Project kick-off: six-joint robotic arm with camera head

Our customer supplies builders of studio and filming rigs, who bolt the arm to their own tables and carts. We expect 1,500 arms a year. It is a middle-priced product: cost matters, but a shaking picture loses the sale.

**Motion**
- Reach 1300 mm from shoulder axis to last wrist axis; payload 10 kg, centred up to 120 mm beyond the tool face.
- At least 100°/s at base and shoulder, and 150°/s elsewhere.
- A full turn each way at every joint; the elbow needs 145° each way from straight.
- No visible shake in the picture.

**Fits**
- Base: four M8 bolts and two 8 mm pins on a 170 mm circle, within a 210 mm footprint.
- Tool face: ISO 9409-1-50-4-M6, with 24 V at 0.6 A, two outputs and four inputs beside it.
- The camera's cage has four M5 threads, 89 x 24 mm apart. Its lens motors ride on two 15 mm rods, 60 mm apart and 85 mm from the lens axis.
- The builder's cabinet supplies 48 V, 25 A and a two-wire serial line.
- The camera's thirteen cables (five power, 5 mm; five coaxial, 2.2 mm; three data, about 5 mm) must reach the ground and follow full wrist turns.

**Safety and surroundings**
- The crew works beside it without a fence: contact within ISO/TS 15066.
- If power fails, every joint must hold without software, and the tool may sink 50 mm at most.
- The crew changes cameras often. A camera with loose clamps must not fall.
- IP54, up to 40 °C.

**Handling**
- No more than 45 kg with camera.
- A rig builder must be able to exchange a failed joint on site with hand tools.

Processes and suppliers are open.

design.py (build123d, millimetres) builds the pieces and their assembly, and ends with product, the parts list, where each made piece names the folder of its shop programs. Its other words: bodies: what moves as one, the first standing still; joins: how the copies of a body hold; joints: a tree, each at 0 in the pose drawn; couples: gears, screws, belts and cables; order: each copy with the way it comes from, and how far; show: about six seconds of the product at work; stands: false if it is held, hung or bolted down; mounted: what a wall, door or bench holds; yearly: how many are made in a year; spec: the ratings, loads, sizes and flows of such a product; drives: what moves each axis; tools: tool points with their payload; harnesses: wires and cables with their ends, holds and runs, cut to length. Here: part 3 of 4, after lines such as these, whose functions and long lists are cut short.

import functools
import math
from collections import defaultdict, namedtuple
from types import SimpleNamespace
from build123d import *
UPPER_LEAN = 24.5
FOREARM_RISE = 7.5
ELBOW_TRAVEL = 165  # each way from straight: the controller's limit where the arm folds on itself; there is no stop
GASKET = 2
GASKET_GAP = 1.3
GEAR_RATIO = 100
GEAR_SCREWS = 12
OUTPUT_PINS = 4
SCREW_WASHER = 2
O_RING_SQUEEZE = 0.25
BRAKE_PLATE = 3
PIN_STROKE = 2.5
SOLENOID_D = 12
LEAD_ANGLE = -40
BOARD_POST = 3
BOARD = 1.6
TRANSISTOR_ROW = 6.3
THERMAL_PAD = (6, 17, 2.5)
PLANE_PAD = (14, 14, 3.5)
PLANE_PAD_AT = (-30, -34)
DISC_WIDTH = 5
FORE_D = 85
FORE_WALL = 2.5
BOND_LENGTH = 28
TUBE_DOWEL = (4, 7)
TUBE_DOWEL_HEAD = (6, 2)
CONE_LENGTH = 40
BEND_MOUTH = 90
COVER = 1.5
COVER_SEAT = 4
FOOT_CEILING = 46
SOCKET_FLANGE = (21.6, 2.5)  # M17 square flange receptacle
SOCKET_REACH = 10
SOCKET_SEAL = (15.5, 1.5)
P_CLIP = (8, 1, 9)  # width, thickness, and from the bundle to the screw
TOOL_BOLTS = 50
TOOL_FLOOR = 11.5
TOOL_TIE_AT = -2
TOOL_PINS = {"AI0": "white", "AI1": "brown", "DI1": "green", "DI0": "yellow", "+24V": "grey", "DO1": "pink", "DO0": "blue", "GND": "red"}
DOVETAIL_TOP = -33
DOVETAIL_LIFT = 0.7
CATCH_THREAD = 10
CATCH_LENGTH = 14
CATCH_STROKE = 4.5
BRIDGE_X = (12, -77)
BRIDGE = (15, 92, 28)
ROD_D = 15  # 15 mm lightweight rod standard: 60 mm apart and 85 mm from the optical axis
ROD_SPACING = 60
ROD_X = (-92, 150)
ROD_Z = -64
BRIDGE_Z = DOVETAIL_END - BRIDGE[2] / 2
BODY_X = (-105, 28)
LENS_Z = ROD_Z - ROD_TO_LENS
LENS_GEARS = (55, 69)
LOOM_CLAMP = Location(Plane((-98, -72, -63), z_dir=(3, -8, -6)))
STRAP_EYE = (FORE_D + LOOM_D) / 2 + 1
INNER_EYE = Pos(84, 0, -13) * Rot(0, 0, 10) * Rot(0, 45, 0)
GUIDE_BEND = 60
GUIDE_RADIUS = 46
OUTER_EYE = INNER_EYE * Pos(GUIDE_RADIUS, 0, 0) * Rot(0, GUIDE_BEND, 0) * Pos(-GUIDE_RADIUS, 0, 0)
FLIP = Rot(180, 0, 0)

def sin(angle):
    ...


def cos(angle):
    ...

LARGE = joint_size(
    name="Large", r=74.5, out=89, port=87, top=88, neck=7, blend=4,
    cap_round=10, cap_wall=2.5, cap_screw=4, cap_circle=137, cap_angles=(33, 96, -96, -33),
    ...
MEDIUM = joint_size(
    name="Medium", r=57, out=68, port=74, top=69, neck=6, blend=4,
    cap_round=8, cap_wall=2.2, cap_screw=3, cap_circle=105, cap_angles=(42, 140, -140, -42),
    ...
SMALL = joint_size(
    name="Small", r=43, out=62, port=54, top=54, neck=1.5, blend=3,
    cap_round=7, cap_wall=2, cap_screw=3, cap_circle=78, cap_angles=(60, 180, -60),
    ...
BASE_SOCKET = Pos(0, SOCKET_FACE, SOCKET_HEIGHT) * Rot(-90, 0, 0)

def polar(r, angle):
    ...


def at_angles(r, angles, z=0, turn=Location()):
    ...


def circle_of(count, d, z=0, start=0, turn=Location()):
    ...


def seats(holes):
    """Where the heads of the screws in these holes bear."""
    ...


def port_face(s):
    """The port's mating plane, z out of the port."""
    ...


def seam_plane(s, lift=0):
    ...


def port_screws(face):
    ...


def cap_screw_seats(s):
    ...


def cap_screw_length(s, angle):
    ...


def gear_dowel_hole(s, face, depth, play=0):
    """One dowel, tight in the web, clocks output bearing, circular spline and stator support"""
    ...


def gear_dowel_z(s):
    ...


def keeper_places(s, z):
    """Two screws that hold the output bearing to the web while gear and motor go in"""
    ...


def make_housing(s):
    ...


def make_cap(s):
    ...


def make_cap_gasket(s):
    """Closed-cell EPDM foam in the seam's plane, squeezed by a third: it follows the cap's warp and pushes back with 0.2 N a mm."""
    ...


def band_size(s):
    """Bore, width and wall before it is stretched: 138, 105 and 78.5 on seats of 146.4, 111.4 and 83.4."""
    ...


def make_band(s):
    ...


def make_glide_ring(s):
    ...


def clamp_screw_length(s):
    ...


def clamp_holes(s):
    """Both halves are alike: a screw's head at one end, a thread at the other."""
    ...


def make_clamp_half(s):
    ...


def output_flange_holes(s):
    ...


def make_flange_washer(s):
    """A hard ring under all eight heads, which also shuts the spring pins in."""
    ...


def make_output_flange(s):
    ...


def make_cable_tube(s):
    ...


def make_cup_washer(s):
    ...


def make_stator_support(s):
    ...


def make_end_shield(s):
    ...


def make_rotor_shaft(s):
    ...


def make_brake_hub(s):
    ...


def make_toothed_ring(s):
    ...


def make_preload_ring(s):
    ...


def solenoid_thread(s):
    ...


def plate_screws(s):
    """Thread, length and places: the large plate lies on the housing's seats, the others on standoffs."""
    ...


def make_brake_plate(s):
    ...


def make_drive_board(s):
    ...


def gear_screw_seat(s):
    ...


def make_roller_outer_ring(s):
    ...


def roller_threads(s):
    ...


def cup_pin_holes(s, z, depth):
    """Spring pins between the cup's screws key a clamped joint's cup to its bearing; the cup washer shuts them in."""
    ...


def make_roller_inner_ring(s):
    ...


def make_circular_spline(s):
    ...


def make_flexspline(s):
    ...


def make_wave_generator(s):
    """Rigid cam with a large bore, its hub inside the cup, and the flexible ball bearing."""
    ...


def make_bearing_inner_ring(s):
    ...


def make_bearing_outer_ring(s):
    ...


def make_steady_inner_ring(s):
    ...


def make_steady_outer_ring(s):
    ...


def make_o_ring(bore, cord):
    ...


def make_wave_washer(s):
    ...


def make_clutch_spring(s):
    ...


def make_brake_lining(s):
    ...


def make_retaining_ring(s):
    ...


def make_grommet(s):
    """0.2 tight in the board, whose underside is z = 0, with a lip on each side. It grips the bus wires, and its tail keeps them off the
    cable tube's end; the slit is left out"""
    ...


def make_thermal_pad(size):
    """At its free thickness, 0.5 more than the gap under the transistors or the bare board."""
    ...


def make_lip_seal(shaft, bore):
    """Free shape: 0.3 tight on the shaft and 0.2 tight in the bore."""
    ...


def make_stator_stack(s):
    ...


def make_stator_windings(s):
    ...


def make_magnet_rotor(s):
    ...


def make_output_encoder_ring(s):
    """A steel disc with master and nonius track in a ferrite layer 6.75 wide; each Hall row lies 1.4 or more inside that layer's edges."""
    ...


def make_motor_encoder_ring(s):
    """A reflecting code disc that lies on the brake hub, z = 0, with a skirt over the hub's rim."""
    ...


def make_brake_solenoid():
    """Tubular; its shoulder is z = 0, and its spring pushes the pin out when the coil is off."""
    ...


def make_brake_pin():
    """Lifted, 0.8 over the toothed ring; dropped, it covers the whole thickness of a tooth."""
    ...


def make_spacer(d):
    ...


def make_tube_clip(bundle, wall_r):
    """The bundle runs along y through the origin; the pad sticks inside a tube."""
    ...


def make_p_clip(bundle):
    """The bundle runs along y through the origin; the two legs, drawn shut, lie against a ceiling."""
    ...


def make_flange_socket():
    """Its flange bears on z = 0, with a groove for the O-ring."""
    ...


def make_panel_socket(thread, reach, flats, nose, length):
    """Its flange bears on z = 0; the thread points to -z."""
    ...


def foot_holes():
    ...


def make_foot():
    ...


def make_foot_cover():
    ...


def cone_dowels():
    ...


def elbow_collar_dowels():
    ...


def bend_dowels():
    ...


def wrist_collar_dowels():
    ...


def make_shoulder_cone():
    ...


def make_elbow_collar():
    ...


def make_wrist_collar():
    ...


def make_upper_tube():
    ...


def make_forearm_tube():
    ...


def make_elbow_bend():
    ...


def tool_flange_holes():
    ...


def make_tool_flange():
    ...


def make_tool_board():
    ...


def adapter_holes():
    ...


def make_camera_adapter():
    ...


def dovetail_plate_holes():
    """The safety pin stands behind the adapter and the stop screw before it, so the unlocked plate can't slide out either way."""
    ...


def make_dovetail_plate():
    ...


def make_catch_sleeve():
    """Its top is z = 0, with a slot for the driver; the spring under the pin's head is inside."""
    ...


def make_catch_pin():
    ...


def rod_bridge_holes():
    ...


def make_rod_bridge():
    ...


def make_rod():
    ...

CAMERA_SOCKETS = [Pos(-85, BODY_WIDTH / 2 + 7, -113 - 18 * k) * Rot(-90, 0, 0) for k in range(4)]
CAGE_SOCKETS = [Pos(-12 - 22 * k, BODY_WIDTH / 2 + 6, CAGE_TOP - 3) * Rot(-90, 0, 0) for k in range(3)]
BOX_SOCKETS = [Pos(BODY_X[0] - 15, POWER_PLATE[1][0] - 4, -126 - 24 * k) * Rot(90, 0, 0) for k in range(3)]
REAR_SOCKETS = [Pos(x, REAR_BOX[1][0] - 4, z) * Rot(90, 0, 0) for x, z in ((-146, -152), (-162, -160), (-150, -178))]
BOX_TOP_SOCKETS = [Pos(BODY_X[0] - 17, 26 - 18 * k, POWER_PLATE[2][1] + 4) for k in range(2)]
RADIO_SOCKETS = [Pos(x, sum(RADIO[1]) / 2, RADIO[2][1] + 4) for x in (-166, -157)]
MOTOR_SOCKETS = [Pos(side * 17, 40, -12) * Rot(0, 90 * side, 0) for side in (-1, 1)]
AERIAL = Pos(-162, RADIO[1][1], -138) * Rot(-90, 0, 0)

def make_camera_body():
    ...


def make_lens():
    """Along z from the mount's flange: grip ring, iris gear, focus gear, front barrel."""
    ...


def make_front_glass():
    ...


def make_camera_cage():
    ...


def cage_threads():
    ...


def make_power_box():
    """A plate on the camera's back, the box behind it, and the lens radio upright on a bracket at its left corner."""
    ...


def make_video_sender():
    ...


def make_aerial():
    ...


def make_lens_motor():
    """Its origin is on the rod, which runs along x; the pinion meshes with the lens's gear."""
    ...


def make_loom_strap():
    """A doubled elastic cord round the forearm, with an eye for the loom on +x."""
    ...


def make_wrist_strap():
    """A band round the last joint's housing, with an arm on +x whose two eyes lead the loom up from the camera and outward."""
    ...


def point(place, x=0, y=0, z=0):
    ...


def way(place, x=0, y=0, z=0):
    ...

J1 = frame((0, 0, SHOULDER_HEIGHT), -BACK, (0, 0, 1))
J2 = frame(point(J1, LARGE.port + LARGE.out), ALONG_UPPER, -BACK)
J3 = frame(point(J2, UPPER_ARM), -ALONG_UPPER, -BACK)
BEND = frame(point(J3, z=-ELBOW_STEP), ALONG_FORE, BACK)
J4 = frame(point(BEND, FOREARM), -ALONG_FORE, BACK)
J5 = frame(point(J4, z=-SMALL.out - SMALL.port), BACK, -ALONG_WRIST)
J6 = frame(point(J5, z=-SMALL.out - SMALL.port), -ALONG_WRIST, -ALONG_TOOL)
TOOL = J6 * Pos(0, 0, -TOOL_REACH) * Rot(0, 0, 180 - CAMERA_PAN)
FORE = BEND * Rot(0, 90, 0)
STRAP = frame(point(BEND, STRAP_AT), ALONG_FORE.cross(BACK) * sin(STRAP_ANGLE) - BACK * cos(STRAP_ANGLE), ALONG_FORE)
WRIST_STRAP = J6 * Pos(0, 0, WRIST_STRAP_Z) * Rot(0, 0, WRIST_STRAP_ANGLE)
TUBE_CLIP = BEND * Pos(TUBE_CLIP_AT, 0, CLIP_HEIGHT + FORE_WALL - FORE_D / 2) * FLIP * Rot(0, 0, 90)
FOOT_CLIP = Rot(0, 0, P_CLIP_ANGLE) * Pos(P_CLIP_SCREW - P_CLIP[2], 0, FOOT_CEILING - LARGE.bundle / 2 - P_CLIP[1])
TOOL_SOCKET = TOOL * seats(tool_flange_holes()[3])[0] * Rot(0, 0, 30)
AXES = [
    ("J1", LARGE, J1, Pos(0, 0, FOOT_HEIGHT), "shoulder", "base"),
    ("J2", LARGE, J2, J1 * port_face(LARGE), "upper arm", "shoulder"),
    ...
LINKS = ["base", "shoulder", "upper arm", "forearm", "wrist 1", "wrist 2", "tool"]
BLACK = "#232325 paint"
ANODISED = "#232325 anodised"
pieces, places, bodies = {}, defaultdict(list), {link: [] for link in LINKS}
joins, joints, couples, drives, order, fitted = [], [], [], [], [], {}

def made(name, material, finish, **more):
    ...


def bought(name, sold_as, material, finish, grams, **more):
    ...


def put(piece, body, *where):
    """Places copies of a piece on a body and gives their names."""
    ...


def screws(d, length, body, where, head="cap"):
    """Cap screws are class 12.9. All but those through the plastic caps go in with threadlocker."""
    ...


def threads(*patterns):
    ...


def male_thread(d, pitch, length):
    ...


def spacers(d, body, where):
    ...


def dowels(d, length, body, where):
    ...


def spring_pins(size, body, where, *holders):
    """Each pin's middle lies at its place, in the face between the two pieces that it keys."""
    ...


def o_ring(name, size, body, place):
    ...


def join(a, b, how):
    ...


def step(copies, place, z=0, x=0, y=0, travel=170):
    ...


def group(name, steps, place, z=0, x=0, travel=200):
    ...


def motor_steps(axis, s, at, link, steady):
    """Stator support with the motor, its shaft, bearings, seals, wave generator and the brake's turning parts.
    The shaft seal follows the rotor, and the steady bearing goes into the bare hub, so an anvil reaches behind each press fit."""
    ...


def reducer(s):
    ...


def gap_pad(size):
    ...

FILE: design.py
def joint_steps(axis, s, at, face, link, output):
    """One joint module, built and run in on the bench."""
    n, rotor, out = s.name, f"{axis} rotor", face * Pos(0, 0, s.out)
    roller = f"bolted crossed roller bearing {s.tube_d} x {s.roller_d} x {s.roller_width}, sealed, for cup sets"
    solenoid = "tubular pull solenoid 12 V 2 W with return spring, M8 nose, 4 mm pin, 2.5 mm stroke"
    # The steady bearing keeps the tube's end on the axis when the output bearing tilts; both of the tube's bonds cure with it in place
    ball_bearing = "thin section ball bearing {} x {} x {}, shielded, clearance C3".format(*s.steady)
    grams = round(0.0016 * (s.steady[1] ** 2 - s.steady[0] ** 2) * s.steady[2], 1)
    steady = put(bought(f"{n} steady outer ring", ball_bearing, "bearing steel", "ground steel", grams), rotor, at * Pos(0, 0, s.steady_z))
    steady += put(bought(f"{n} steady inner ring", ball_bearing, "bearing steel", "ground steel", grams), output, out * Pos(0, 0, s.steady_z))
    motor = motor_steps(axis, s, at, link, steady)
    part = fitted[axis]
    part.housing = put(made(f"{n} housing", "aluminium A356", BLACK), link, at)
    spline = put(bought(f"{n} circular spline", reducer(s), "cast iron", "grey steel", s.grams["spline"]), link, at)
    rings = put(bought(f"{n} roller outer ring", roller, "bearing steel", "ground steel", s.grams["outer"]), link, at)
    rings += put(bought(f"{n} roller inner ring", roller, "bearing steel", "ground steel", s.grams["inner"], threads=threads(*roller_threads(s))), output, out)
    cup = put(bought(f"{n} flexspline", reducer(s), "alloy steel", "bright steel", s.grams["cup"]), output, out)
    washer = put(made(f"{n} cup washer", "wear steel 450 HB", "steel"), output, out * Pos(0, 0, s.cup_z + s.boss))
    cup_screws = screws(*s.cup_screw, output, [out * p for p in circle_of(s.cup_screws, s.cup_circle, s.cup_z + s.boss + SCREW_WASHER)])
    gear_screws = screws(*s.gear_screw, link, [at * p for p in circle_of(GEAR_SCREWS, s.gear_circle, gear_screw_seat(s), turn=FLIP)])
    keepers = screws(s.gear_screw[0], s.keeper, link, [at * p for p in keeper_places(s, gear_screw_seat(s))])
    dowel = dowels(*s.gear_dowel, link, [at * gear_dowel_hole(s, Pos(0, 0, gear_dowel_z(s)), 0).places[0]])
    part.flange = put(made(f"{n} output flange", "aluminium 6061-T6", "aluminium"), output, out)
    tube = put(made(f"{n} cable tube", "steel C45", "bright steel"), output, out)
    glide = put(made(f"{n} glide ring", "acetal (POM)", "black plastic"), output, out)
    # Three O-rings, inside the circle of screws, shut the gear's grease in at bearing, web, circular spline and stator support
    levels = s.cup_z + s.gland / 2, s.spline_z - s.gland / 2, s.support_z + s.gland / 2
    o_rings = [o_ring(f"{n} gear O-ring", s.o_ring, link, at * Pos(0, 0, z)) for z in levels]
    keying, cup_keying = [], []
    if s.cup_pin:
        cup_keying = [step(spring_pins(s.cup_pin, output, [out * p for p in cup_pin_holes(s, s.cup_z, 0).places], cup[0], rings[1]), at, 1)]
    if s.flange_pin:
        pins = spring_pins(s.flange_pin, output, [out * p for p in circle_of(OUTPUT_PINS, s.pin_circle, s.roller_z)], part.flange[0], rings[1])
        keying = [step(pins, at, -1), step(put(made(f"{n} flange washer", "wear steel 450 HB", "steel"), output, out * Pos(0, 0, s.recess - s.out - SCREW_WASHER)), at, -1)]
    flange_screws = screws(*s.flange_screw, output, [out * p * Pos(0, 0, SCREW_WASHER * bool(keying)) for p in output_flange_holes(s).places])
    # The output ring slides on its seat; a gauge on the brake plate holds it 0.5 under its two chips while the glue cures
    disc = f"reflective absolute code disc for iC-PZ, {2 * (s.disc_r - DISC_WIDTH):g} x {2 * s.disc_r:g}, on a {s.disc_seat} mm pilot"
    nonius = f"magnetic nonius encoder ring {s.steady[0]} x {s.nonius[2]}, {s.nonius[0]} and {s.nonius[0] - 1} pole pairs of {s.nonius[1]} mm poles, absolute 19 bit"
    motor_ring = put(bought(f"{n} motor encoder ring", disc, "stainless steel", "bright steel", round(0.35 * s.disc_r)), rotor, at * Pos(0, 0, s.hub_top))
    output_ring = put(bought(f"{n} output encoder ring", nonius, "steel with ferrite track", "dark grey plastic", round(0.008 * s.nonius[2] ** 2)), output, out * Pos(0, 0, s.ring_z))
    part.plate = put(made(f"{n} brake plate", "aluminium 6061-T6", "aluminium"), link, at * Pos(0, 0, s.plate_z))
    seat = at * Pos(0, 0, s.plate_z) * solenoid_thread(s).places[0]
    part.coil = put(bought("Brake solenoid", solenoid, "steel and copper", "zinc steel", 10, threads=[male_thread(8, 0.5, BRAKE_PLATE)]), link, seat)
    pin = put(bought("Brake pin", solenoid, "hardened steel", "bright steel", 2), f"{axis} pin", seat)
    d, length, spots = plate_screws(s)
    plate_bolts = screws(d, length, link, [at * Pos(0, 0, s.plate_z + BRAKE_PLATE) * p for p in spots], "button")
    sleeves = spacers(s.post, link, [at * p for p in at_angles(s.post_r, s.post_angles, s.board_z - BOARD_POST)])
    part.board = put(made(f"{n} drive board", "FR4", "green plastic"), link, at * Pos(0, 0, s.board_z))
    part.board_screws = screws(s.post, 8, link, [at * p for p in at_angles(s.post_r, s.post_angles, s.board_z + BOARD)])
    rows = [at * Pos(*s.motor_socket, s.plate_z + BRAKE_PLATE) * Pos(side * TRANSISTOR_ROW, 0) for side in (1, -1) if s is not SMALL]
    pads = put(bought("Thermal pad", gap_pad(THERMAL_PAD), "silicone", "grey plastic", 0.7), link, *rows)
    if s.seat_angles:
        pads += put(bought("Plane pad", gap_pad(PLANE_PAD), "silicone", "grey plastic", 2), link, at * Pos(*PLANE_PAD_AT, s.plate_z + BRAKE_PLATE))
    part.grommet = put(bought(f"{n} grommet", f"split strain-relief grommet, hole {s.tube_bore + 1}, cable {s.bundle}", "silicone", "black rubber", round(0.07 * s.tube_bore, 1)), link, at * Pos(0, 0, s.board_z))
    for a, b, how in ((dowel, part.housing, "press"), (tube, rings[1:], "glue"), (steady, part.hub, "press"), (steady[1:], tube, "glue"),
                      (motor_ring, part.hub, "glue"), (output_ring, tube, "glue"), (part.grommet, part.board, "press")):
        join(a, b, how)
    joins.extend([pad, part.plate[0], "glue"] for pad in pads)

    inner, outer = sorted((link, output), key=LINKS.index)
    straight = UPPER_LEAN + FOREARM_RISE - 90
    travel = [straight - ELBOW_TRAVEL, straight + ELBOW_TRAVEL] if axis == "J3" else [-360, 360]
    joints.append({"name": axis, "type": "hinge", "on": inner, "moves": outer, "at": point(at, z=s.roller_z + s.roller_width / 2), "axis": way(at, z=1), "range": travel})
    joints.append({"name": rotor, "type": "hinge", "on": link, "moves": rotor, "at": point(at, z=s.stack_z), "axis": way(at, z=1)})
    joints.append({"name": f"{axis} clutch", "type": "hinge", "on": rotor, "moves": f"{axis} clutch", "at": point(at, z=s.star_z), "axis": way(at, z=1), "holds_by": part.clutch})
    # The coil's pull holds the pin up, and the solenoid's own spring holds it down; it has no friction to hold by
    joints.append({"name": f"{axis} pin", "type": "slide", "on": link, "moves": f"{axis} pin", "at": point(seat), "axis": way(at, z=-1), "range": [0, PIN_STROKE], "holds_by": part.coil + pin})
    couples.append({"follows": rotor, "drive": axis, "ratio": GEAR_RATIO if outer == link else -GEAR_RATIO, "between": part.cam + cup, "unit": True})
    drives.append({"joint": axis, "by": part.stator[:1] + part.magnets, "rated": s.rated, "peak": s.peak, "speed": s.speed, "brake": True})
    return [
        {"put": part.housing}, step(dowel, at, -1), step(o_rings[0], at, -1),
        *group(f"{axis} cup", [{"put": rings}, step(tube, at, -1), step(cup, at, 1), *cup_keying, step(washer, at, 1), step(cup_screws, at, 1)], at, -1), step(keepers, at, -1),
        step(o_rings[1], at, 1), step(spline, at, 1), *group(f"{axis} motor", [*motor, step(o_rings[2], at, -1)], at, 1), step(gear_screws, at, -1),
        *group(f"{axis} flange", [{"put": part.flange}, step(glide, at, 1)], at, -1), *keying, step(flange_screws, at, -1),
        step(part.plate, at, 1), step(plate_bolts, at, 1), step(motor_ring, at, 1), step(output_ring, at, 1), step(part.coil + pin, at, 1),
        step(sleeves + pads, at, 1), step(part.board, at, 1), step(part.board_screws, at, 1),
    ]


def band_step(s, face, body):
    """Stretched by 6%, it grips its seat with 6 kPa; the squeeze on its edges takes back 2.4% at most."""
    sold_as = "flat ring, lathe-cut EPDM 60 Shore A, free bore {:g}, {:g} wide, {:g} thick".format(*band_size(s))
    return {"put": put(bought(f"{s.name} band", sold_as, "rubber EPDM", "black rubber", round(0.013 * s.r * band_size(s)[1])), body, face), "in_place": "opened"}


def clamp_steps(s, face, body, *flanges):
    """Two clamp halves draw two toothed flanges together; a band is stretched over them."""
    sides = [face * Rot(0, 0, angle) for angle in (90, 270)]
    halves = put(made(f"{s.name} clamp half", "aluminium 7075-T6", "aluminium"), body, *sides)
    bolts = screws(s.clamp_screw, clamp_screw_length(s), body, [side * seats(clamp_holes(s)[0])[0] for side in sides])
    joins.extend([half, flange[0], "clamp"] for half in halves for flange in flanges)
    return [*(step([copy], side, y=1, travel=100) for copies in (halves, bolts) for copy, side in zip(copies, sides)), band_step(s, face, body)]


def radial_steps(face, body):
    """Eight countersunk screws hold a spigot in its port; a band is stretched over them."""
    heads = [p * Pos(0, 0, -0.44) for p in port_screws(face).places]
    return [*(step([copy], head, 1, travel=14) for copy, head in zip(screws(3, 10, body, heads, "countersunk"), heads)), band_step(SMALL, face, body)]


def dowel_steps(fitting, at, holes, body):
    """Pressed home while the glue is wet; the tube's wide holes let them pass without touching."""
    heads = [at * p for p in seats(holes)]
    sold_as = "headed dowel pin {} r6 x {}, head {} x {}".format(*TUBE_DOWEL, *TUBE_DOWEL_HEAD)
    pins = put(bought("Tube dowel", sold_as, "hardened steel", "blackened steel", 1.1), body, *heads)
    joins.extend([pin, fitting[0], "press"] for pin in pins)
    return [step([pin], head, 1, travel=15) for pin, head in zip(pins, heads)]


def cap_steps(s, at, link):
    gasket = put(made(f"{s.name} cap gasket", "foam", "black rubber"), link, at * seam_plane(s, (GASKET_GAP - GASKET) / 2).location)
    cap = put(made(f"{s.name} cap", "ASA", "#232325 plastic"), link, at)
    bolts = [screws(s.cap_screw, cap_screw_length(s, a), link, [at * seat])[0] for a, seat in zip(s.cap_angles, cap_screw_seats(s))]
    return [step(gasket, at, 1, travel=60), step(cap, at, 1, travel=60), step(bolts, at, 1, travel=60)]


def arm_steps():
    module = {row[0]: joint_steps(*row) for row in AXES}
    face = {row[0]: row[3] for row in AXES}
    low, high, wrist, floor = J2 * port_face(LARGE), J3 * port_face(MEDIUM), J4 * port_face(SMALL), Location()
    foot = put(made("Foot", "aluminium A356", BLACK), "base", floor)
    socket = put(bought("Base socket", "M17 square flange receptacle, 8 pins, 63 V 9 A a pin, IP67", "nickel-plated brass", "nickel", 30), "base", BASE_SOCKET)
    socket_seal = o_ring("Base socket O-ring", SOCKET_SEAL, "base", BASE_SOCKET * Pos(0, 0, SOCKET_SEAL[1] * (1 - O_RING_SQUEEZE) / 2))
    socket_screws = screws(2.5, 8, "base", [p * Pos(0, 0, SOCKET_FLANGE[1]) for p in foot_holes()[5].places])
    clip = put(bought("Cable clip", "nylon P-clip for 7 mm, 8 wide, M3", "nylon", "black plastic", 0.5), "base", FOOT_CLIP)
    clip_screw = screws(3, 8, "base", [foot_holes()[3].places[0] * Pos(0, 0, 2 * P_CLIP[1])], "button")
    cone = put(made("Shoulder cone", "aluminium A356", BLACK), "upper arm", low)
    upper = put(made("Upper tube", "aluminium 6063-T6", BLACK), "upper arm", low * Pos(0, 0, CONE_LENGTH))
    collar = put(made("Elbow collar", "aluminium 6061-T6", BLACK), "upper arm", high)
    bend = put(made("Elbow bend", "aluminium A356", BLACK), "forearm", BEND)
    fore = put(made("Forearm tube", "aluminium 6063-T6", BLACK), "forearm", FORE * Pos(0, 0, BEND_MOUTH - BOND_LENGTH))
    tube_clip = put(bought("Tube clip", "self-adhesive cable clip for 4 mm with a curved pad, nylon", "nylon", "white plastic", 0.5), "forearm", TUBE_CLIP)
    cuff = put(made("Wrist collar", "aluminium 6061-T6", BLACK), "forearm", wrist)
    flange = put(made("Tool flange", "aluminium 6061-T6", ANODISED), "tool", TOOL)
    tool_socket = put(bought("Tool socket", "M8 panel socket, 8 pins, 30 V 1.5 A", "nickel-plated brass", "nickel", 6, threads=[male_thread(8, 0.5, 6)]), "tool", TOOL_SOCKET)
    spots = [TOOL * p for p in tool_flange_holes()[2].places]
    sleeves = spacers(2.5, "tool", spots)
    board = put(made("Tool board", "FR4", "green plastic"), "tool", TOOL * Pos(0, 0, TOOL_FLOOR + BOARD_POST))
    board_screws = screws(2.5, 10, "tool", [p * Pos(0, 0, BOARD_POST + BOARD) for p in spots])
    for a, b in ((tube_clip, fore), (upper, cone), (collar, upper), (fore, bend), (cuff, fore)):
        join(a, b, "glue")
    tool = [{"put": flange}, step(tool_socket, TOOL_SOCKET, 1), step(sleeves, TOOL, 1), step(board, TOOL, 1), step(board_screws, TOOL, 1)]
    upper_arm = [{"put": cone}, step(upper, low, 1), *dowel_steps(cone, low, cone_dowels(), "upper arm"), step(collar, low, 1), *dowel_steps(collar, high, elbow_collar_dowels(), "upper arm")]
    forearm = [
        {"put": fore}, step(tube_clip, FORE, -1), step(bend, FORE, -1), *dowel_steps(bend, BEND, bend_dowels(), "forearm"),
        step(cuff, FORE, 1), *dowel_steps(cuff, wrist, wrist_collar_dowels(), "forearm"),
    ]
    steps = [
        {"put": foot}, *group("base socket", [{"put": socket}, step(socket_seal, BASE_SOCKET, -1)], BASE_SOCKET, 1), step(socket_screws, BASE_SOCKET, 1),
        step(clip, floor, -1, travel=30), step(clip_screw, floor, -1, travel=40),
        *group("J1", module["J1"], J1, 1), *clamp_steps(LARGE, face["J1"], "base", foot, fitted["J1"].flange),
        *group("J2", module["J2"], J2, 1), *clamp_steps(LARGE, face["J2"] * Rot(0, 0, 90), "shoulder", fitted["J1"].housing, fitted["J2"].flange),
        *group("upper tube", upper_arm, low, 1), *clamp_steps(LARGE, low * Rot(0, 0, 90), "upper arm", fitted["J2"].housing, cone),
        *group("J3", module["J3"], low, 1), *clamp_steps(MEDIUM, high * Rot(0, 0, 90), "upper arm", fitted["J3"].housing, collar),
        *group("forearm tube", forearm, BEND, 1), *clamp_steps(MEDIUM, face["J3"] * Rot(0, 0, 90), "forearm", fitted["J3"].flange, bend),
        *group("J4", module["J4"], FORE, 1), *radial_steps(wrist, "forearm"),
        *group("J5", module["J5"], J4, -1), *radial_steps(face["J4"], "wrist 1"),
        *group("J6", module["J6"], J5, -1), *radial_steps(face["J5"], "wrist 2"),
        *group("tool flange", tool, J6, -1), *radial_steps(face["J6"], "tool"),
    ]
    for axis, s, at, _, link, _ in AXES:
        steps += [step(fitted[axis].grommet, at, 1, travel=30), *cap_steps(s, at, link)]
    cover = put(made("Foot cover", "aluminium 5052-H32", "aluminium"), "base", Pos(0, 0, COVER_SEAT - COVER))
    cover_screws = screws(3, 8, "base", [p * Pos(0, 0, COVER) for p in foot_holes()[2].places], "button")
    return [*steps, step(cover, floor, -1, travel=20), step(cover_screws, floor, -1, travel=20)]


def camera_steps():
    kit = "cinema camera kit 24 V 70 W: body, cage, prime lens, video sender, power box with lens radio"
    along, mount = Rot(0, 90, 0), BODY_X[1] + 34
    adapter = put(made("Camera adapter", "aluminium 6061-T6", ANODISED), "tool", TOOL)
    dowel = dowels(6, 12, "tool", [TOOL * Pos(TOOL_BOLTS / 2, 0, -6)])
    tool_screws = screws(6, 16, "tool", [TOOL * p for p in seats(adapter_holes()[0])])
    plate = put(made("Dovetail plate", "aluminium 6061-T6", ANODISED), "tool", TOOL)
    bridge_places = [TOOL * Pos(x, 0, BRIDGE_Z) for x in BRIDGE_X]
    bridges = put(made("Rod bridge", "aluminium 6061-T6", ANODISED), "tool", *bridge_places)
    rods = put(made("Rod", "aluminium 6061-T6", ANODISED), "tool", *[TOOL * Pos(ROD_X[0], side * ROD_SPACING / 2, ROD_Z) * along for side in (1, -1)])
    sunk = BRIDGE[1] / 2 - (ROD_SPACING + ROD_D) / 2 - 8
    rod_screws = screws(4, 8, "tool", [b * p * Pos(0, 0, -sunk) for b in bridge_places for p in rod_bridge_holes()[2].places], "set")
    locks = screws(6, 8, "tool", [TOOL * Pos(p.position.X, p.position.Y, DOVETAIL_TOP - DOVETAIL_LIFT + 8) for p in adapter_holes()[2].places], "set")
    cage_holes, catch_hole, stop_hole = dovetail_plate_holes()
    cage_screws = screws(5, 45, "tool", [TOOL * p for p in seats(cage_holes)])
    stop = screws(5, 10, "tool", [TOOL * stop_hole.places[0]])
    # A finger presses the safety pin flush to take the camera off; its own spring holds it up
    plunger, catch_at = "spring plunger M10 x 1 x 14 with a flat-ended 5 mm pin, 4.5 mm stroke, 5 to 12 N, nylon patch thread lock", TOOL * catch_hole.places[0]
    catch = put(bought("Safety pin sleeve", plunger, "stainless steel", "blackened steel", 5, threads=[male_thread(CATCH_THREAD, 1, CATCH_LENGTH)]), "tool", catch_at)
    catch += put(bought("Safety pin", plunger, "stainless steel", "bright steel", 2), "safety pin", catch_at)
    joints.append({"name": "safety pin", "type": "slide", "on": "tool", "moves": "safety pin", "at": point(catch_at), "axis": way(TOOL, z=-1), "range": [0, CATCH_STROKE], "holds_by": catch})
    camera = put(bought("Camera cage", kit, "aluminium", ANODISED, 800, threads=threads(cage_threads())), "tool", TOOL)
    camera += put(bought("Camera body", kit, "magnesium", "#2b2c2e paint", 2300), "tool", TOOL)
    camera += put(bought("Lens", kit, "aluminium and glass", "#141416 paint", 1300), "tool", TOOL * Pos(mount, 0, LENS_Z) * along)
    camera += put(bought("Front glass", kit, "glass", "clear", 80), "tool", TOOL * Pos(mount, 0, LENS_Z) * along)
    camera += put(bought("Power box", kit, "aluminium", "#2b2c2e paint", 700), "tool", TOOL)
    camera += put(bought("Video sender", kit, "aluminium", "#2b2c2e paint", 200), "tool", TOOL)
    camera += put(bought("Aerial", kit, "plastic", "black plastic", 1), "tool", TOOL * AERIAL)
    motor = bought("Lens motor", "lens motor 24 V 10 W with clip for a 15 mm rod", "aluminium", "#2b2c2e paint", 160)
    motors = put(motor, "tool", *[TOOL * Pos(mount + z, side * ROD_SPACING / 2, ROD_Z) * Rot(0, 0, 90 - 90 * side) for side, z in zip((1, -1), LENS_GEARS)])
    for copy in camera[1:]:
        pieces[copy[:-2]]["prop"] = True
    join(dowel, adapter, "press")
    joins.extend([m, rod, "clamp"] for m, rod in zip(motors, rods))
    package = [
        {"put": camera}, step(bridges, TOOL, 1), step(plate, TOOL, 1), step(cage_screws + stop, TOOL, 1), step(motors[:1], TOOL, y=1), step(motors[1:], TOOL, y=-1),
        step(rods, TOOL, x=1, travel=330), step(rod_screws[::2], TOOL, y=1), step(rod_screws[1::2], TOOL, y=-1),
    ]
    return [
        *group("adapter", [{"put": adapter}, step(dowel, TOOL, 1)], TOOL, -1), step(tool_screws, TOOL, -1),
        *group("camera", package, TOOL, x=1, travel=260), step(catch, TOOL, 1, travel=25), step(locks, TOOL, 1, travel=200),
    ]


order += arm_steps() + camera_steps()
put(bought("Loom strap", "elastic cable strap with eye, 12 mm wide", "rubber EPDM", "black rubber", 14), "forearm", STRAP)
joins.append(["Loom strap-1", "Forearm tube-1", "tie"])
put(bought("Wrist strap", "cable strap with a two-eyed elbow guide, for an 86 mm wrist", "TPU", "black rubber", 22), "wrist 2", WRIST_STRAP)
joins.append(["Wrist strap-1", fitted["J6"].housing[0], "tie"])
order += [{"put": [strap], "in_place": "tied"} for strap in ("Loom strap-1", "Wrist strap-1")]


# ---------------------------------------------------------------- wiring

# 48 V from the control box at the base socket runs with an RS-485 pair from board to board through all six joints. The box gives
# 25 A (1200 W) without end and holds the arm's draw to that; the mean is 7.3 A (350 W). At full speed and rated load J2 takes 19 A
# (22 A at its peak torque) and J3 13 A; only when both lift so at once does the controller slow the path, to three quarters.
# Up to the elbow each pole is three AWG18 wires on three contacts: M17 (27 A), Mini-Fit (27 A) and, for the elbow's 18 A, Micro-Fit (19.5 A).
# All bus wires are extra-fine-stranded, laid up loosely with a 150 mm lay, A opposite B. A grommet, tie or screwed clip grips them on both
# sides of each joint, and between the grips they lie, except at the elbow, in a coil round the axis, which shares the twist.
# The box has the mains, an earthed extra-low-voltage supply and the resistor for braking energy; no mains enters the arm.
# The stop button's two contactors in that box cut the 48 V and put the resistor across the bus. Each board's 12 V converter shuts
# off under 42 V, which is more than a motor feeds back at full speed, so the solenoids drop and the pins catch without firmware.
# Time-lag fuses: 25 A in the box for 3 x AWG18 (27 A); 6 A on the elbow's board for AWG20 (6.7 A) and Nano-Fit (6 A);
# 3 A on each wrist's board for AWG24 (3.8 A) and JST XH (3 A). The tool board ends the pair in 120 ohms.
# Each drive board: three-phase bridge on 48 V for its motor (J3: 16.7, 11.9 or 5.5 A rated and 19.6, 13.4 or 8.8 A peak, on MR60 plugs
# of 30 A or JST VH of 10 A), hybrid capacitors for 16.8, 11.2 or 4.8 A of ripple against 10.8, 7.7 or 3.6 A at the worst, 12 V for the
# gate drivers and the brake solenoid (J4: 0.17 A), 5 V for its three encoder chips and 3.3 V for its controller and thermistor. Its sockets J1 and J2
# carry the bus. Pads lead the heat of the larger bridges into the brake plate, and the large plate leads it on into the housing.
# Tool board: 24 V 0.6 A, two outputs and four inputs on the M8 socket. The camera has its own 24 V in the loom outside.

SUPPLY_AMPS = 25
ELBOW_AMPS = 18
BUS_COLOURS = {"+48V": "red", "GND": "black", "A": "white", "B": "blue"}
BUS = list(BUS_COLOURS)
HEAVY_BUS = ["+48V"] * 3 + ["A"] + ["GND"] * 3 + ["B"]


def wires(nets, sizes, amps):
    """nets: name and colour, pin by pin."""
    return [[net, f"a.{k}", f"b.{k}", f"{size} {colour}", load] for k, ((net, colour), size, load) in enumerate(zip(nets, sizes, amps), 1)]


def socket_on(axis, ref):
    return {"board": fitted[axis].board[0], "ref": ref}


def harness(name, after, a, b, run, leads, **more):
    harnesses.append({"name": name, "after": after, "ends": {"a": a, "b": b}, "runs": [run], "wires": leads, **more})


def joint_leads(axis, s, at, *_):
    part, notch = fitted[axis], at * Rot(0, 0, LEAD_ANGLE)
    motor = {"on": part.stator[1], "by": "lead", "at": point(notch, s.lead_r + 0.4, 0, s.winding_top), "out": way(notch, x=0.3 * (s is SMALL), z=1), "row": way(notch, y=1)}
    clear_r = max(s.lead_r + 2, s.pin_r + 6)
    run = {"via": ["a", s.lead_length, point(notch, clear_r, 0, s.plate_z + BRAKE_PLATE), point(notch, clear_r, 0, s.shield_top + 1), "b"], "dressed": True}
    harness(f"{axis} motor", part.board_screws[0], {**socket_on(axis, "J3"), "fitted_in_place": True}, motor, run, wires(dict(U="red", V="white", W="black").items(), [s.phase_wire] * 3, [s.phase_amps] * 3))
    solenoid = {"on": part.coil[0], "by": "lead", "at": point(at, -SOLENOID_D / 2, s.pin_r, s.board_z + 7), "out": way(at, x=-1), "row": way(at, y=1)}
    harness(f"{axis} brake", part.board_screws[0], socket_on(axis, "J4"), solenoid, ["a", 28, "b"], wires({"+12V": "red", "BRAKE": "black"}.items(), ["AWG26 PTFE"] * 2, [0.17] * 2))


def by_shaft(axis, s, at, *_):
    """A bus end at the middle of a board, gripped by the grommet, and its way down the hollow shaft."""
    grommet, name = fitted[axis].grommet[0], f"{axis} grommet"
    grip = {"by": grommet, "at": point(at, z=s.board_z - 1), "along": way(at, z=1), "after": grommet}
    return socket_on(axis, "J1"), {name: grip}, [s.shaft_tail, name], [point(at, z=s.plate_z - 12), point(at, z=s.recess + 6 - s.out)]


def board_tie(board, at, x, bundle):
    """at: the board's place."""
    return {"tie": board, "at": point(at, x, 0, BOARD + bundle / 2 + 0.3), "along": way(at, x=1)}


def by_port(axis, s, at, *_):
    """A bus end at the rim of a board, tied to a bridge in it, and its way out of the port."""
    tie = board_tie(fitted[axis].board[0], at * Pos(0, 0, s.board_z), s.tie_x, (MEDIUM if s is SMALL else LARGE).bundle)
    plug = socket_on(axis, "J2") | ({"amps": 6.5} if s is MEDIUM else {})  # Micro-Fit on AWG18, six contacts loaded
    return plug, {axis: tie}, [s.bus_tail, axis], [point(at, s.plate_r - 1, 0, s.plate_z), point(at, s.plate_r + 5, 0, s.shield_top)]


def coil(place, start, turns, radii, heights):
    """Points of a spiral about a place's z axis, from its first radius and height to its last."""
    count = round(8 * abs(turns))
    shares = [k / count for k in range(count + 1)]
    return [point(place, *polar(radii[0] + (radii[1] - radii[0]) * t, start + 360 * turns * t), heights[0] + (heights[1] - heights[0]) * t) for t in shares]


def port_way(s, at):
    return [point(at, s.port - 10, 0, 6)]


def bus(name, after, first, second, free, gauge, amps, between=(), **clips):
    (a, holds, tail, out), (b, more, far_tail, back) = first, second
    run = {"via": ["a", *tail, free, *out, *between, *back[::-1], *far_tail[::-1], "b"], "cover": "twisted"}
    fused = "board" in a and not a["board"].startswith(LARGE.name)
    pins = HEAVY_BUS if gauge == 18 else BUS
    nets = [("OUT48>+48V" if net == "+48V" and fused else net, BUS_COLOURS[net]) for net in pins]
    sizes = [f"AWG{max(gauge, 22) if net in ('A', 'B') else gauge} silicone" for net in pins]
    loads = [0.05 if net in ("A", "B") else round(amps / pins.count(net), 2) for net in pins]
    harness(f"Bus to {name}", after, a, b, run, wires(nets, sizes, loads), holds=holds | more | clips)


def panel_end(copy, place, depth, pins, circle):
    cups = {str(k): point(place * p) for k, p in enumerate(circle_of(pins, circle, -depth), 1)}
    return {"on": copy, "by": "solder", "at": point(place, z=-depth), "out": way(place, z=-1), "pins": cups}


def arm_wiring():
    for row in AXES:
        joint_leads(*row)
    j1, j2, j3, j4, j5, j6 = AXES
    clip = {"by": "Cable clip-1", "at": point(FOOT_CLIP), "along": way(FOOT_CLIP, y=1)}
    base = panel_end("Base socket-1", BASE_SOCKET, SOCKET_REACH, 8, 9), {"clip": clip}, [68, "clip"], coil(Pos(0, 0, FOOT_CEILING), 190, 1.25, (54, 24), (-12, -8))
    shoulder = coil(J1 * port_face(LARGE), 30, 1.25, (44, 22), (-21, -11))
    wrists = [coil(at * port_face(SMALL), 40 * hand, 1.125 * hand, (25, 12), (-13, -7))[::-1] for at, hand in ((J5, 1), (J6, -1))]
    elbow = {"by": "Tube clip-1", "at": point(TUBE_CLIP), "along": way(TUBE_CLIP, y=1), "after": "Tube clip-1"}
    tie = board_tie("Tool board-1", TOOL * Pos(0, 0, TOOL_FLOOR + BOARD_POST), TOOL_TIE_AT, SMALL.bundle) | {"after": "Tool board-1"}
    tool = {"board": "Tool board-1", "ref": "J1", "after": "Tool board-1"}, {"tool": tie}, [8.5, "tool"], [point(TOOL, 12, 3, 21), *coil(TOOL, 40, 1, (25, 25), (23, 27)), point(TOOL, 6, 17, 23), point(TOOL, -3, 7, 23)]
    bus("J1", "@J1", base, by_shaft(*j1), 520, 18, SUPPLY_AMPS)
    bus("J2", "@J2", by_port(*j1), by_shaft(*j2), 490, 18, LARGE.bus_amps, shoulder)
    bus("J3", "@J3", by_port(*j2), by_port(*j3), 590, 18, ELBOW_AMPS, port_way(LARGE, J2) + port_way(MEDIUM, J3))
    bus("J4", "@J4", by_shaft(*j3), by_port(*j4), 205, 20, MEDIUM.bus_amps, [point(BEND, 18, 0, -32), "elbow", 510, *port_way(SMALL, J4)], elbow=elbow)
    bus("J5", "@J5", by_shaft(*j4), by_port(*j5), 280, 24, SMALL.bus_amps, wrists[0])
    bus("J6", "@J6", by_shaft(*j5), by_port(*j6), 280, 24, 1.1, wrists[1])
    bus("tool", "@tool flange", by_shaft(*j6), tool, 320, 24, 0.35)
    plug = {"board": "Tool board-1", "ref": "J2"}
    harness("Tool socket", "Tool board-1", plug, panel_end("Tool socket-1", TOOL_SOCKET, 6, 8, 4.5), ["a", 25, "b"], wires(TOOL_PINS.items(), ["AWG28 PTFE"] * 8, [0.01] * 4 + [0.6, 0.1, 0.1, 0.6]))


def round_plug(copy, mouth, by, exit_angle=None):
    """A straight plug, or an angled one whose cable leaves at an angle from the camera's top toward its lens."""
    place = places[copy[:-2]][int(copy[-1]) - 1] * mouth
    angled = {} if exit_angle is None else {"exit": way(TOOL, sin(exit_angle), 0, cos(exit_angle))}
    return {"on": copy, "by": by, "at": point(place), "out": way(place, z=1), **angled}


def on_camera(*spots):
    return [point(TOOL, *spot) for spot in spots]

def camera_wiring():
    """Thirteen thin, highly flexible cables arch over the camera to its clamp. They go on in a braid to the wrist, hang in a loop
    from the forearm, and slide loose over the shoulder to the ground. Each load has a fused 24 V feed from the crew's supply."""
    body, cage, box = "Camera body-1", "Camera cage-1", "Power box-1"
    coax, pair, screened, power = "flex coax", "4x0.25 torsion cable", "4x0.14 screened robot cable", "2x0.5 torsion cable"
    feeds = [
        ("power", 3.8, power, 5, round_plug(box, BOX_SOCKETS[0], "M8 4", -25), "clamp", 132, [(-108, -50, -54), (-128, -46, -62), (-138, -64, -86)]),
        ("standby", 3.8, power, 5, round_plug(box, BOX_SOCKETS[1], "M8 4", -42), "clamp", 175, [(-110, -46, -54), (-138, -38, -66), (-154, -62, -100)]),
        ("motors", 0.8, power, 5, round_plug(box, REAR_SOCKETS[0], "M8 4", -30), "clamp", 186, [(-110, -46, -52), (-142, -38, -58), (-166, -60, -88), (-164, -78, -122)]),
        ("sender", 0.8, power, 5, round_plug(box, REAR_SOCKETS[1], "M8 4", -25), "clamp", 210, [(-110, -44, -51), (-146, -32, -56), (-176, -54, -84), (-180, -78, -120)]),
        ("heater", 1.0, power, 5, round_plug(box, REAR_SOCKETS[2], "M8 4", -90), "clamp", 238, [(-112, -48, -58), (-146, -44, -70), (-180, -56, -100), (-198, -74, -140), (-184, -80, -172)]),
        ("radio", 0.05, coax, 2.2, round_plug(box, RADIO_SOCKETS[1], "SMA"), "clamp", 220, [(-101, -48, -44), (-103, -19, -24), (-118, 4, -24), (-152, 22, -46), (-164, 32, -82)]),
        ("picture", 0.05, coax, 2.2, round_plug(body, CAMERA_SOCKETS[0], "BNC", -90), "knee", 116, [(-162, 64, -98), (-134, 80, -112)]),
        ("remote", 0.05, pair, 4.6, round_plug(cage, CAGE_SOCKETS[2], "push-pull 4", -100), "knee", 132, [(-156, 66, -92), (-116, 84, -90)]),
        ("aerial", 0.05, coax, 2.2, round_plug(box, RADIO_SOCKETS[0], "SMA"), "knee", 56, [(-170, 52, -92)]),
        ("lens data", 0.05, pair, 4.6, round_plug(cage, CAGE_SOCKETS[0], "push-pull 4", -40), "knee", 220, [(-166, 64, -94), (-138, 80, -88), (-96, 82, -52), (-50, 86, -42)]),
        ("monitor", 0.05, coax, 2.2, round_plug(body, CAMERA_SOCKETS[1], "BNC", -75), "crown", 152, [(-142, 52, -54), (-126, 66, -76), (-128, 80, -108)]),
        ("network", 0.05, screened, 5, round_plug(cage, CAGE_SOCKETS[1], "push-pull 4", -55), "crown", 156, [(-138, 52, -50), (-110, 72, -60), (-72, 86, -56)]),
        ("time code", 0.05, coax, 2.2, round_plug(box, BOX_TOP_SOCKETS[0], "SMA"), "crown", 78, [(-138, 42, -56), (-125, 34, -76)]),
    ]
    inner, outer = WRIST_STRAP * INNER_EYE, WRIST_STRAP * OUTER_EYE
    holds = {
        "clamp": {"by": cage, "at": point(TOOL * LOOM_CLAMP), "along": way(TOOL * LOOM_CLAMP, z=1)},
        "crown": {"at": point(TOOL, -134, 18, -38), "along": way(TOOL, -2, 4, -1)},
        "knee": {"at": point(TOOL, -165, 57, -66), "along": way(TOOL, -1, 1, -4)},
        "flange": {"by": "Wrist strap-1", "at": point(inner), "along": way(inner, z=1)},
        "wrist": {"by": "Wrist strap-1", "at": point(outer), "along": way(outer, z=1)},
        "strap": {"by": "Loom strap-1", "at": point(STRAP, STRAP_EYE), "along": way(STRAP, z=1)},
    }
    # A bight beside the camera winds round the tool flange in a full turn of J6 either way
    slack = [[-874, -330, 662], [-860, -330, 600], [-856, -312, 540], [-858, -272, 520], [-866, -246, 570], [-876, -242, 640], [-906, -246, 700], [-922, -246, 740]]
    # The hanging loop starts at the wrist's strap, and winds round the wrist in full turns of J4 and J5
    loop = [[-866, -318, 780], [-836, -334, 744], [-816, -336, 676], [-800, -326, 576], [-780, -300, 474], [-736, -256, 428], [-682, -208, 478], [-656, -166, 560], [-656, -116, 660], [-630, -94, 700]]
    # Nothing holds the loom below the strap: the rest lies loose on the ground. It is drawn in its braid to an open end
    descent = [[-470, -83, 660], [-417, -84, 596], [-350, -86, 478], [-296, -87, 410], [-200, -88, 340], [-90, -88, 284], [33, -88, 232]]
    tail = [[112, -96, 146], [180, -116, 92], [262, -170, 48], [350, -270, 30], [430, -390, 32], [496, -520, 32]]
    ends = {"ground": {"by": "open", "body": "base", "at": [556, -622, 26], "out": [-0.42, 0.9, 0.1]}}
    runs = [
        {"via": ["clamp", 550, *slack, "flange", round(GUIDE_RADIUS * math.radians(GUIDE_BEND)), "wrist", 965, *loop, "strap", 1570, *descent, *tail, "ground"], "cover": "braid"},
        {"via": ["clamp", 108, *on_camera((-109, -46, -48), (-120, -20, -39)), "crown"], "cover": "tape"},
        ["crown", 62, *on_camera((-151, 45, -47)), "knee"],
    ]
    cables = []
    for name, amps, kind, d, plug, start, length, arch in feeds:
        ends[name] = {**plug, "keyed": "keyway and colour ring", "fitted_in_place": True}
        runs.append([start, length, *on_camera(*arch), name])
        cables.append({"kind": kind, "d": d, "from": name, "to": "ground", "amps": amps})
    harnesses.append({"name": "Camera loom", "ends": ends, "holds": holds, "runs": runs, "cables": cables})
    for k, (plug, length, sag) in enumerate((
        (round_plug(body, CAMERA_SOCKETS[3], "push-pull 4", 90), 282, [(-20, 84, -168), (8, 74, -186), (32, 66, -204), (54, 66, -184), (52, 72, -130), (48, 72, -92)]),
        (round_plug(box, BOX_SOCKETS[2], "M8 4", 60), 226, [(-76, -84, -140), (-30, -80, -116), (30, -76, -100)]),
    )):
        ends = {"a": plug, "b": round_plug(f"Lens motor-{k + 1}", MOTOR_SOCKETS[k], "push-pull 4")}
        cable = {"kind": "4x0.25 screened cable", "d": 4.5, "from": "a", "to": "b", "amps": 0.4}
        harnesses.append({"name": f"Lens motor {k + 1}", "ends": ends, "runs": [["a", length, *on_camera(*sag), "b"]], "cables": [cable]})


harnesses = []
arm_wiring()
camera_wiring()


def copies(name, piece):
    return [place * piece for place in places[name]]


if __name__ == "__main__":
    assembly = Compound(children=[
        *copies("Thermal pad", make_thermal_pad(THERMAL_PAD)),  # Thermal pad
        *copies("Plane pad", make_thermal_pad(PLANE_PAD)),  # Plane pad
        *copies("Brake solenoid", make_brake_solenoid()),  # Brake solenoid
        *copies("Brake pin", make_brake_pin()),  # Brake pin
        *copies("Board spacer M3", make_spacer(3)),  # Board spacer M3
        *copies("Board spacer M2.5", make_spacer(2.5)),  # Board spacer M2.5
        *copies("Foot", make_foot()),  # Foot
        *copies("Base socket", make_flange_socket()),  # Base socket
        *copies("Base socket O-ring", make_o_ring(*SOCKET_SEAL)),  # Base socket O-ring
        *copies("Cable clip", make_p_clip(LARGE.bundle)),  # Cable clip
        *copies("Shoulder cone", make_shoulder_cone()),  # Shoulder cone
        *copies("Upper tube", make_upper_tube()),  # Upper tube
        *copies("Elbow collar", make_elbow_collar()),  # Elbow collar
        *copies("Elbow bend", make_elbow_bend()),  # Elbow bend
        *copies("Forearm tube", make_forearm_tube()),  # Forearm tube
        *copies("Tube clip", make_tube_clip(MEDIUM.bundle, FORE_D / 2 - FORE_WALL)),  # Tube clip
        *copies("Wrist collar", make_wrist_collar()),  # Wrist collar
        *copies("Tool flange", make_tool_flange()),  # Tool flange
        *copies("Tool socket", make_panel_socket(8, 6, 9.5, 8, 10)),  # Tool socket
        *copies("Tool board", make_tool_board()),  # Tool board
        *copies("Foot cover", make_foot_cover()),  # Foot cover
        *copies("Camera adapter", make_camera_adapter()),  # Camera adapter
        *copies("Safety pin sleeve", make_catch_sleeve()),  # Safety pin sleeve
        *copies("Safety pin", make_catch_pin()),  # Safety pin
        *copies("Dovetail plate", make_dovetail_plate()),  # Dovetail plate
        *copies("Rod bridge", make_rod_bridge()),  # Rod bridge
        *copies("Rod", make_rod()),  # Rod
        *copies("Camera cage", make_camera_cage()),  # Camera cage
        *copies("Camera body", make_camera_body()),  # Camera body
        *copies("Lens", make_lens()),  # Lens
        *copies("Front glass", make_front_glass()),  # Front glass
        *copies("Power box", make_power_box()),  # Power box
        *copies("Video sender", make_video_sender()),  # Video sender
        *copies("Aerial", make_aerial()),  # Aerial
        *copies("Lens motor", make_lens_motor()),  # Lens motor
        *copies("Loom strap", make_loom_strap()),  # Loom strap
        *copies("Wrist strap", make_wrist_strap()),  # Wrist strap
        *copies("Large stator support", make_stator_support(LARGE)),  # Large stator support
        *copies("Large stator stack", make_stator_stack(LARGE)),  # Large stator stack
        *copies("Large stator windings", make_stator_windings(LARGE)),  # Large stator windings
        *copies("Large magnet rotor", make_magnet_rotor(LARGE)),  # Large magnet rotor
        *copies("Large rotor shaft", make_rotor_shaft(LARGE)),  # Large rotor shaft
        *copies("Large bearing outer ring", make_bearing_outer_ring(LARGE)),  # Large bearing outer ring
        *copies("Large bearing inner ring", make_bearing_inner_ring(LARGE)),  # Large bearing inner ring
        *copies("Large shaft seal", make_lip_seal(LARGE.journal, LARGE.seal_d)),  # Large shaft seal
        *copies("Large tube seal", make_lip_seal(LARGE.tube_d, LARGE.nose)),  # Large tube seal
        *copies("Large wave washer", make_wave_washer(LARGE)),  # Large wave washer
        *copies("Large end shield", make_end_shield(LARGE)),  # Large end shield
        *copies("Large wave generator", make_wave_generator(LARGE)),  # Large wave generator
        *copies("Large brake hub", make_brake_hub(LARGE)),  # Large brake hub
        *copies("Large toothed ring", make_toothed_ring(LARGE)),  # Large toothed ring
        *copies("Large preload ring", make_preload_ring(LARGE)),  # Large preload ring
        *copies("Large brake lining", make_brake_lining(LARGE)),  # Large brake lining
        *copies("Large clutch spring", make_clutch_spring(LARGE)),  # Large clutch spring
        *copies("Large retaining ring", make_retaining_ring(LARGE)),  # Large retaining ring
        *copies("Large grommet", make_grommet(LARGE)),  # Large grommet
        *copies("Large housing", make_housing(LARGE)),  # Large housing
        *copies("Large circular spline", make_circular_spline(LARGE)),  # Large circular spline
        *copies("Large roller outer ring", make_roller_outer_ring(LARGE)),  # Large roller outer ring
        *copies("Large roller inner ring", make_roller_inner_ring(LARGE)),  # Large roller inner ring
        *copies("Large flexspline", make_flexspline(LARGE)),  # Large flexspline
        *copies("Large cup washer", make_cup_washer(LARGE)),  # Large cup washer
        *copies("Large output flange", make_output_flange(LARGE)),  # Large output flange
        *copies("Large flange washer", make_flange_washer(LARGE)),  # Large flange washer
        *copies("Large gear O-ring", make_o_ring(*LARGE.o_ring)),  # Large gear O-ring
        *copies("Large cable tube", make_cable_tube(LARGE)),  # Large cable tube
        *copies("Large steady outer ring", make_steady_outer_ring(LARGE)),  # Large steady outer ring
        *copies("Large steady inner ring", make_steady_inner_ring(LARGE)),  # Large steady inner ring
        *copies("Large glide ring", make_glide_ring(LARGE)),  # Large glide ring
        *copies("Large motor encoder ring", make_motor_encoder_ring(LARGE)),  # Large motor encoder ring
        *copies("Large output encoder ring", make_output_encoder_ring(LARGE)),  # Large output encoder ring
        *copies("Large brake plate", make_brake_plate(LARGE)),  # Large brake plate
        *copies("Large drive board", make_drive_board(LARGE)),  # Large drive board
        *copies("Large clamp half", make_clamp_half(LARGE)),  # Large clamp half
        *copies("Large band", make_band(LARGE)),  # Large band
        *copies("Large cap gasket", make_cap_gasket(LARGE)),  # Large cap gasket
        *copies("Large cap", make_cap(LARGE)),  # Large cap
        *copies("Medium stator support", make_stator_support(MEDIUM)),  # Medium stator support
        *copies("Medium stator stack", make_stator_stack(MEDIUM)),  # Medium stator stack
        *copies("Medium stator windings", make_stator_windings(MEDIUM)),  # Medium stator windings
        *copies("Medium magnet rotor", make_magnet_rotor(MEDIUM)),  # Medium magnet rotor
        *copies("Medium rotor shaft", make_rotor_shaft(MEDIUM)),  # Medium rotor shaft
        *copies("Medium bearing outer ring", make_bearing_outer_ring(MEDIUM)),  # Medium bearing outer ring
        *copies("Medium bearing inner ring", make_bearing_inner_ring(MEDIUM)),  # Medium bearing inner ring
        *copies("Medium shaft seal", make_lip_seal(MEDIUM.journal, MEDIUM.seal_d)),  # Medium shaft seal
        *copies("Medium tube seal", make_lip_seal(MEDIUM.tube_d, MEDIUM.nose)),  # Medium tube seal
        *copies("Medium wave washer", make_wave_washer(MEDIUM)),  # Medium wave washer
        *copies("Medium end shield", make_end_shield(MEDIUM)),  # Medium end shield
        *copies("Medium wave generator", make_wave_generator(MEDIUM)),  # Medium wave generator
        *copies("Medium brake hub", make_brake_hub(MEDIUM)),  # Medium brake hub
        *copies("Medium toothed ring", make_toothed_ring(MEDIUM)),  # Medium toothed ring
        *copies("Medium preload ring", make_preload_ring(MEDIUM)),  # Medium preload ring
        *copies("Medium brake lining", make_brake_lining(MEDIUM)),  # Medium brake lining
        *copies("Medium clutch spring", make_clutch_spring(MEDIUM)),  # Medium clutch spring
        *copies("Medium retaining ring", make_retaining_ring(MEDIUM)),  # Medium retaining ring
        *copies("Medium grommet", make_grommet(MEDIUM)),  # Medium grommet
        *copies("Medium housing", make_housing(MEDIUM)),  # Medium housing
        *copies("Medium circular spline", make_circular_spline(MEDIUM)),  # Medium circular spline
        *copies("Medium roller outer ring", make_roller_outer_ring(MEDIUM)),  # Medium roller outer ring
        *copies("Medium roller inner ring", make_roller_inner_ring(MEDIUM)),  # Medium roller inner ring
        *copies("Medium flexspline", make_flexspline(MEDIUM)),  # Medium flexspline
        *copies("Medium cup washer", make_cup_washer(MEDIUM)),  # Medium cup washer
        *copies("Medium output flange", make_output_flange(MEDIUM)),  # Medium output flange
        *copies("Medium flange washer", make_flange_washer(MEDIUM)),  # Medium flange washer
        *copies("Medium gear O-ring", make_o_ring(*MEDIUM.o_ring)),  # Medium gear O-ring
        *copies("Medium cable tube", make_cable_tube(MEDIUM)),  # Medium cable tube
        *copies("Medium steady outer ring", make_steady_outer_ring(MEDIUM)),  # Medium steady outer ring
        *copies("Medium steady inner ring", make_steady_inner_ring(MEDIUM)),  # Medium steady inner ring
        *copies("Medium glide ring", make_glide_ring(MEDIUM)),  # Medium glide ring
        *copies("Medium motor encoder ring", make_motor_encoder_ring(MEDIUM)),  # Medium motor encoder ring
        *copies("Medium output encoder ring", make_output_encoder_ring(MEDIUM)),  # Medium output encoder ring
        *copies("Medium brake plate", make_brake_plate(MEDIUM)),  # Medium brake plate
        *copies("Medium drive board", make_drive_board(MEDIUM)),  # Medium drive board
        *copies("Medium clamp half", make_clamp_half(MEDIUM)),  # Medium clamp half
        *copies("Medium band", make_band(MEDIUM)),  # Medium band
        *copies("Medium cap gasket", make_cap_gasket(MEDIUM)),  # Medium cap gasket
        *copies("Medium cap", make_cap(MEDIUM)),  # Medium cap
        *copies("Small stator support", make_stator_support(SMALL)),  # Small stator support
        *copies("Small stator stack", make_stator_stack(SMALL)),  # Small stator stack
        *copies("Small stator windings", make_stator_windings(SMALL)),  # Small stator windings
        *copies("Small magnet rotor", make_magnet_rotor(SMALL)),  # Small magnet rotor
        *copies("Small rotor shaft", make_rotor_shaft(SMALL)),  # Small rotor shaft
        *copies("Small bearing outer ring", make_bearing_outer_ring(SMALL)),  # Small bearing outer ring
        *copies("Small bearing inner ring", make_bearing_inner_ring(SMALL)),  # Small bearing inner ring
        *copies("Small shaft seal", make_lip_seal(SMALL.journal, SMALL.seal_d)),  # Small shaft seal
        *copies("Small tube seal", make_lip_seal(SMALL.tube_d, SMALL.nose)),  # Small tube seal
        *copies("Small wave washer", make_wave_washer(SMALL)),  # Small wave washer
        *copies("Small end shield", make_end_shield(SMALL)),  # Small end shield
        *copies("Small wave generator", make_wave_generator(SMALL)),  # Small wave generator
        *copies("Small brake hub", make_brake_hub(SMALL)),  # Small brake hub
        *copies("Small toothed ring", make_toothed_ring(SMALL)),  # Small toothed ring
        *copies("Small preload ring", make_preload_ring(SMALL)),  # Small preload ring
        *copies("Small brake lining", make_brake_lining(SMALL)),  # Small brake lining
        *copies("Small clutch spring", make_clutch_spring(SMALL)),  # Small clutch spring
        *copies("Small retaining ring", make_retaining_ring(SMALL)),  # Small retaining ring
        *copies("Small grommet", make_grommet(SMALL)),  # Small grommet
        *copies("Small housing", make_housing(SMALL)),  # Small housing
        *copies("Small circular spline", make_circular_spline(SMALL)),  # Small circular spline
        *copies("Small roller outer ring", make_roller_outer_ring(SMALL)),  # Small roller outer ring
        *copies("Small roller inner ring", make_roller_inner_ring(SMALL)),  # Small roller inner ring
        *copies("Small flexspline", make_flexspline(SMALL)),  # Small flexspline
        *copies("Small cup washer", make_cup_washer(SMALL)),  # Small cup washer
        *copies("Small output flange", make_output_flange(SMALL)),  # Small output flange
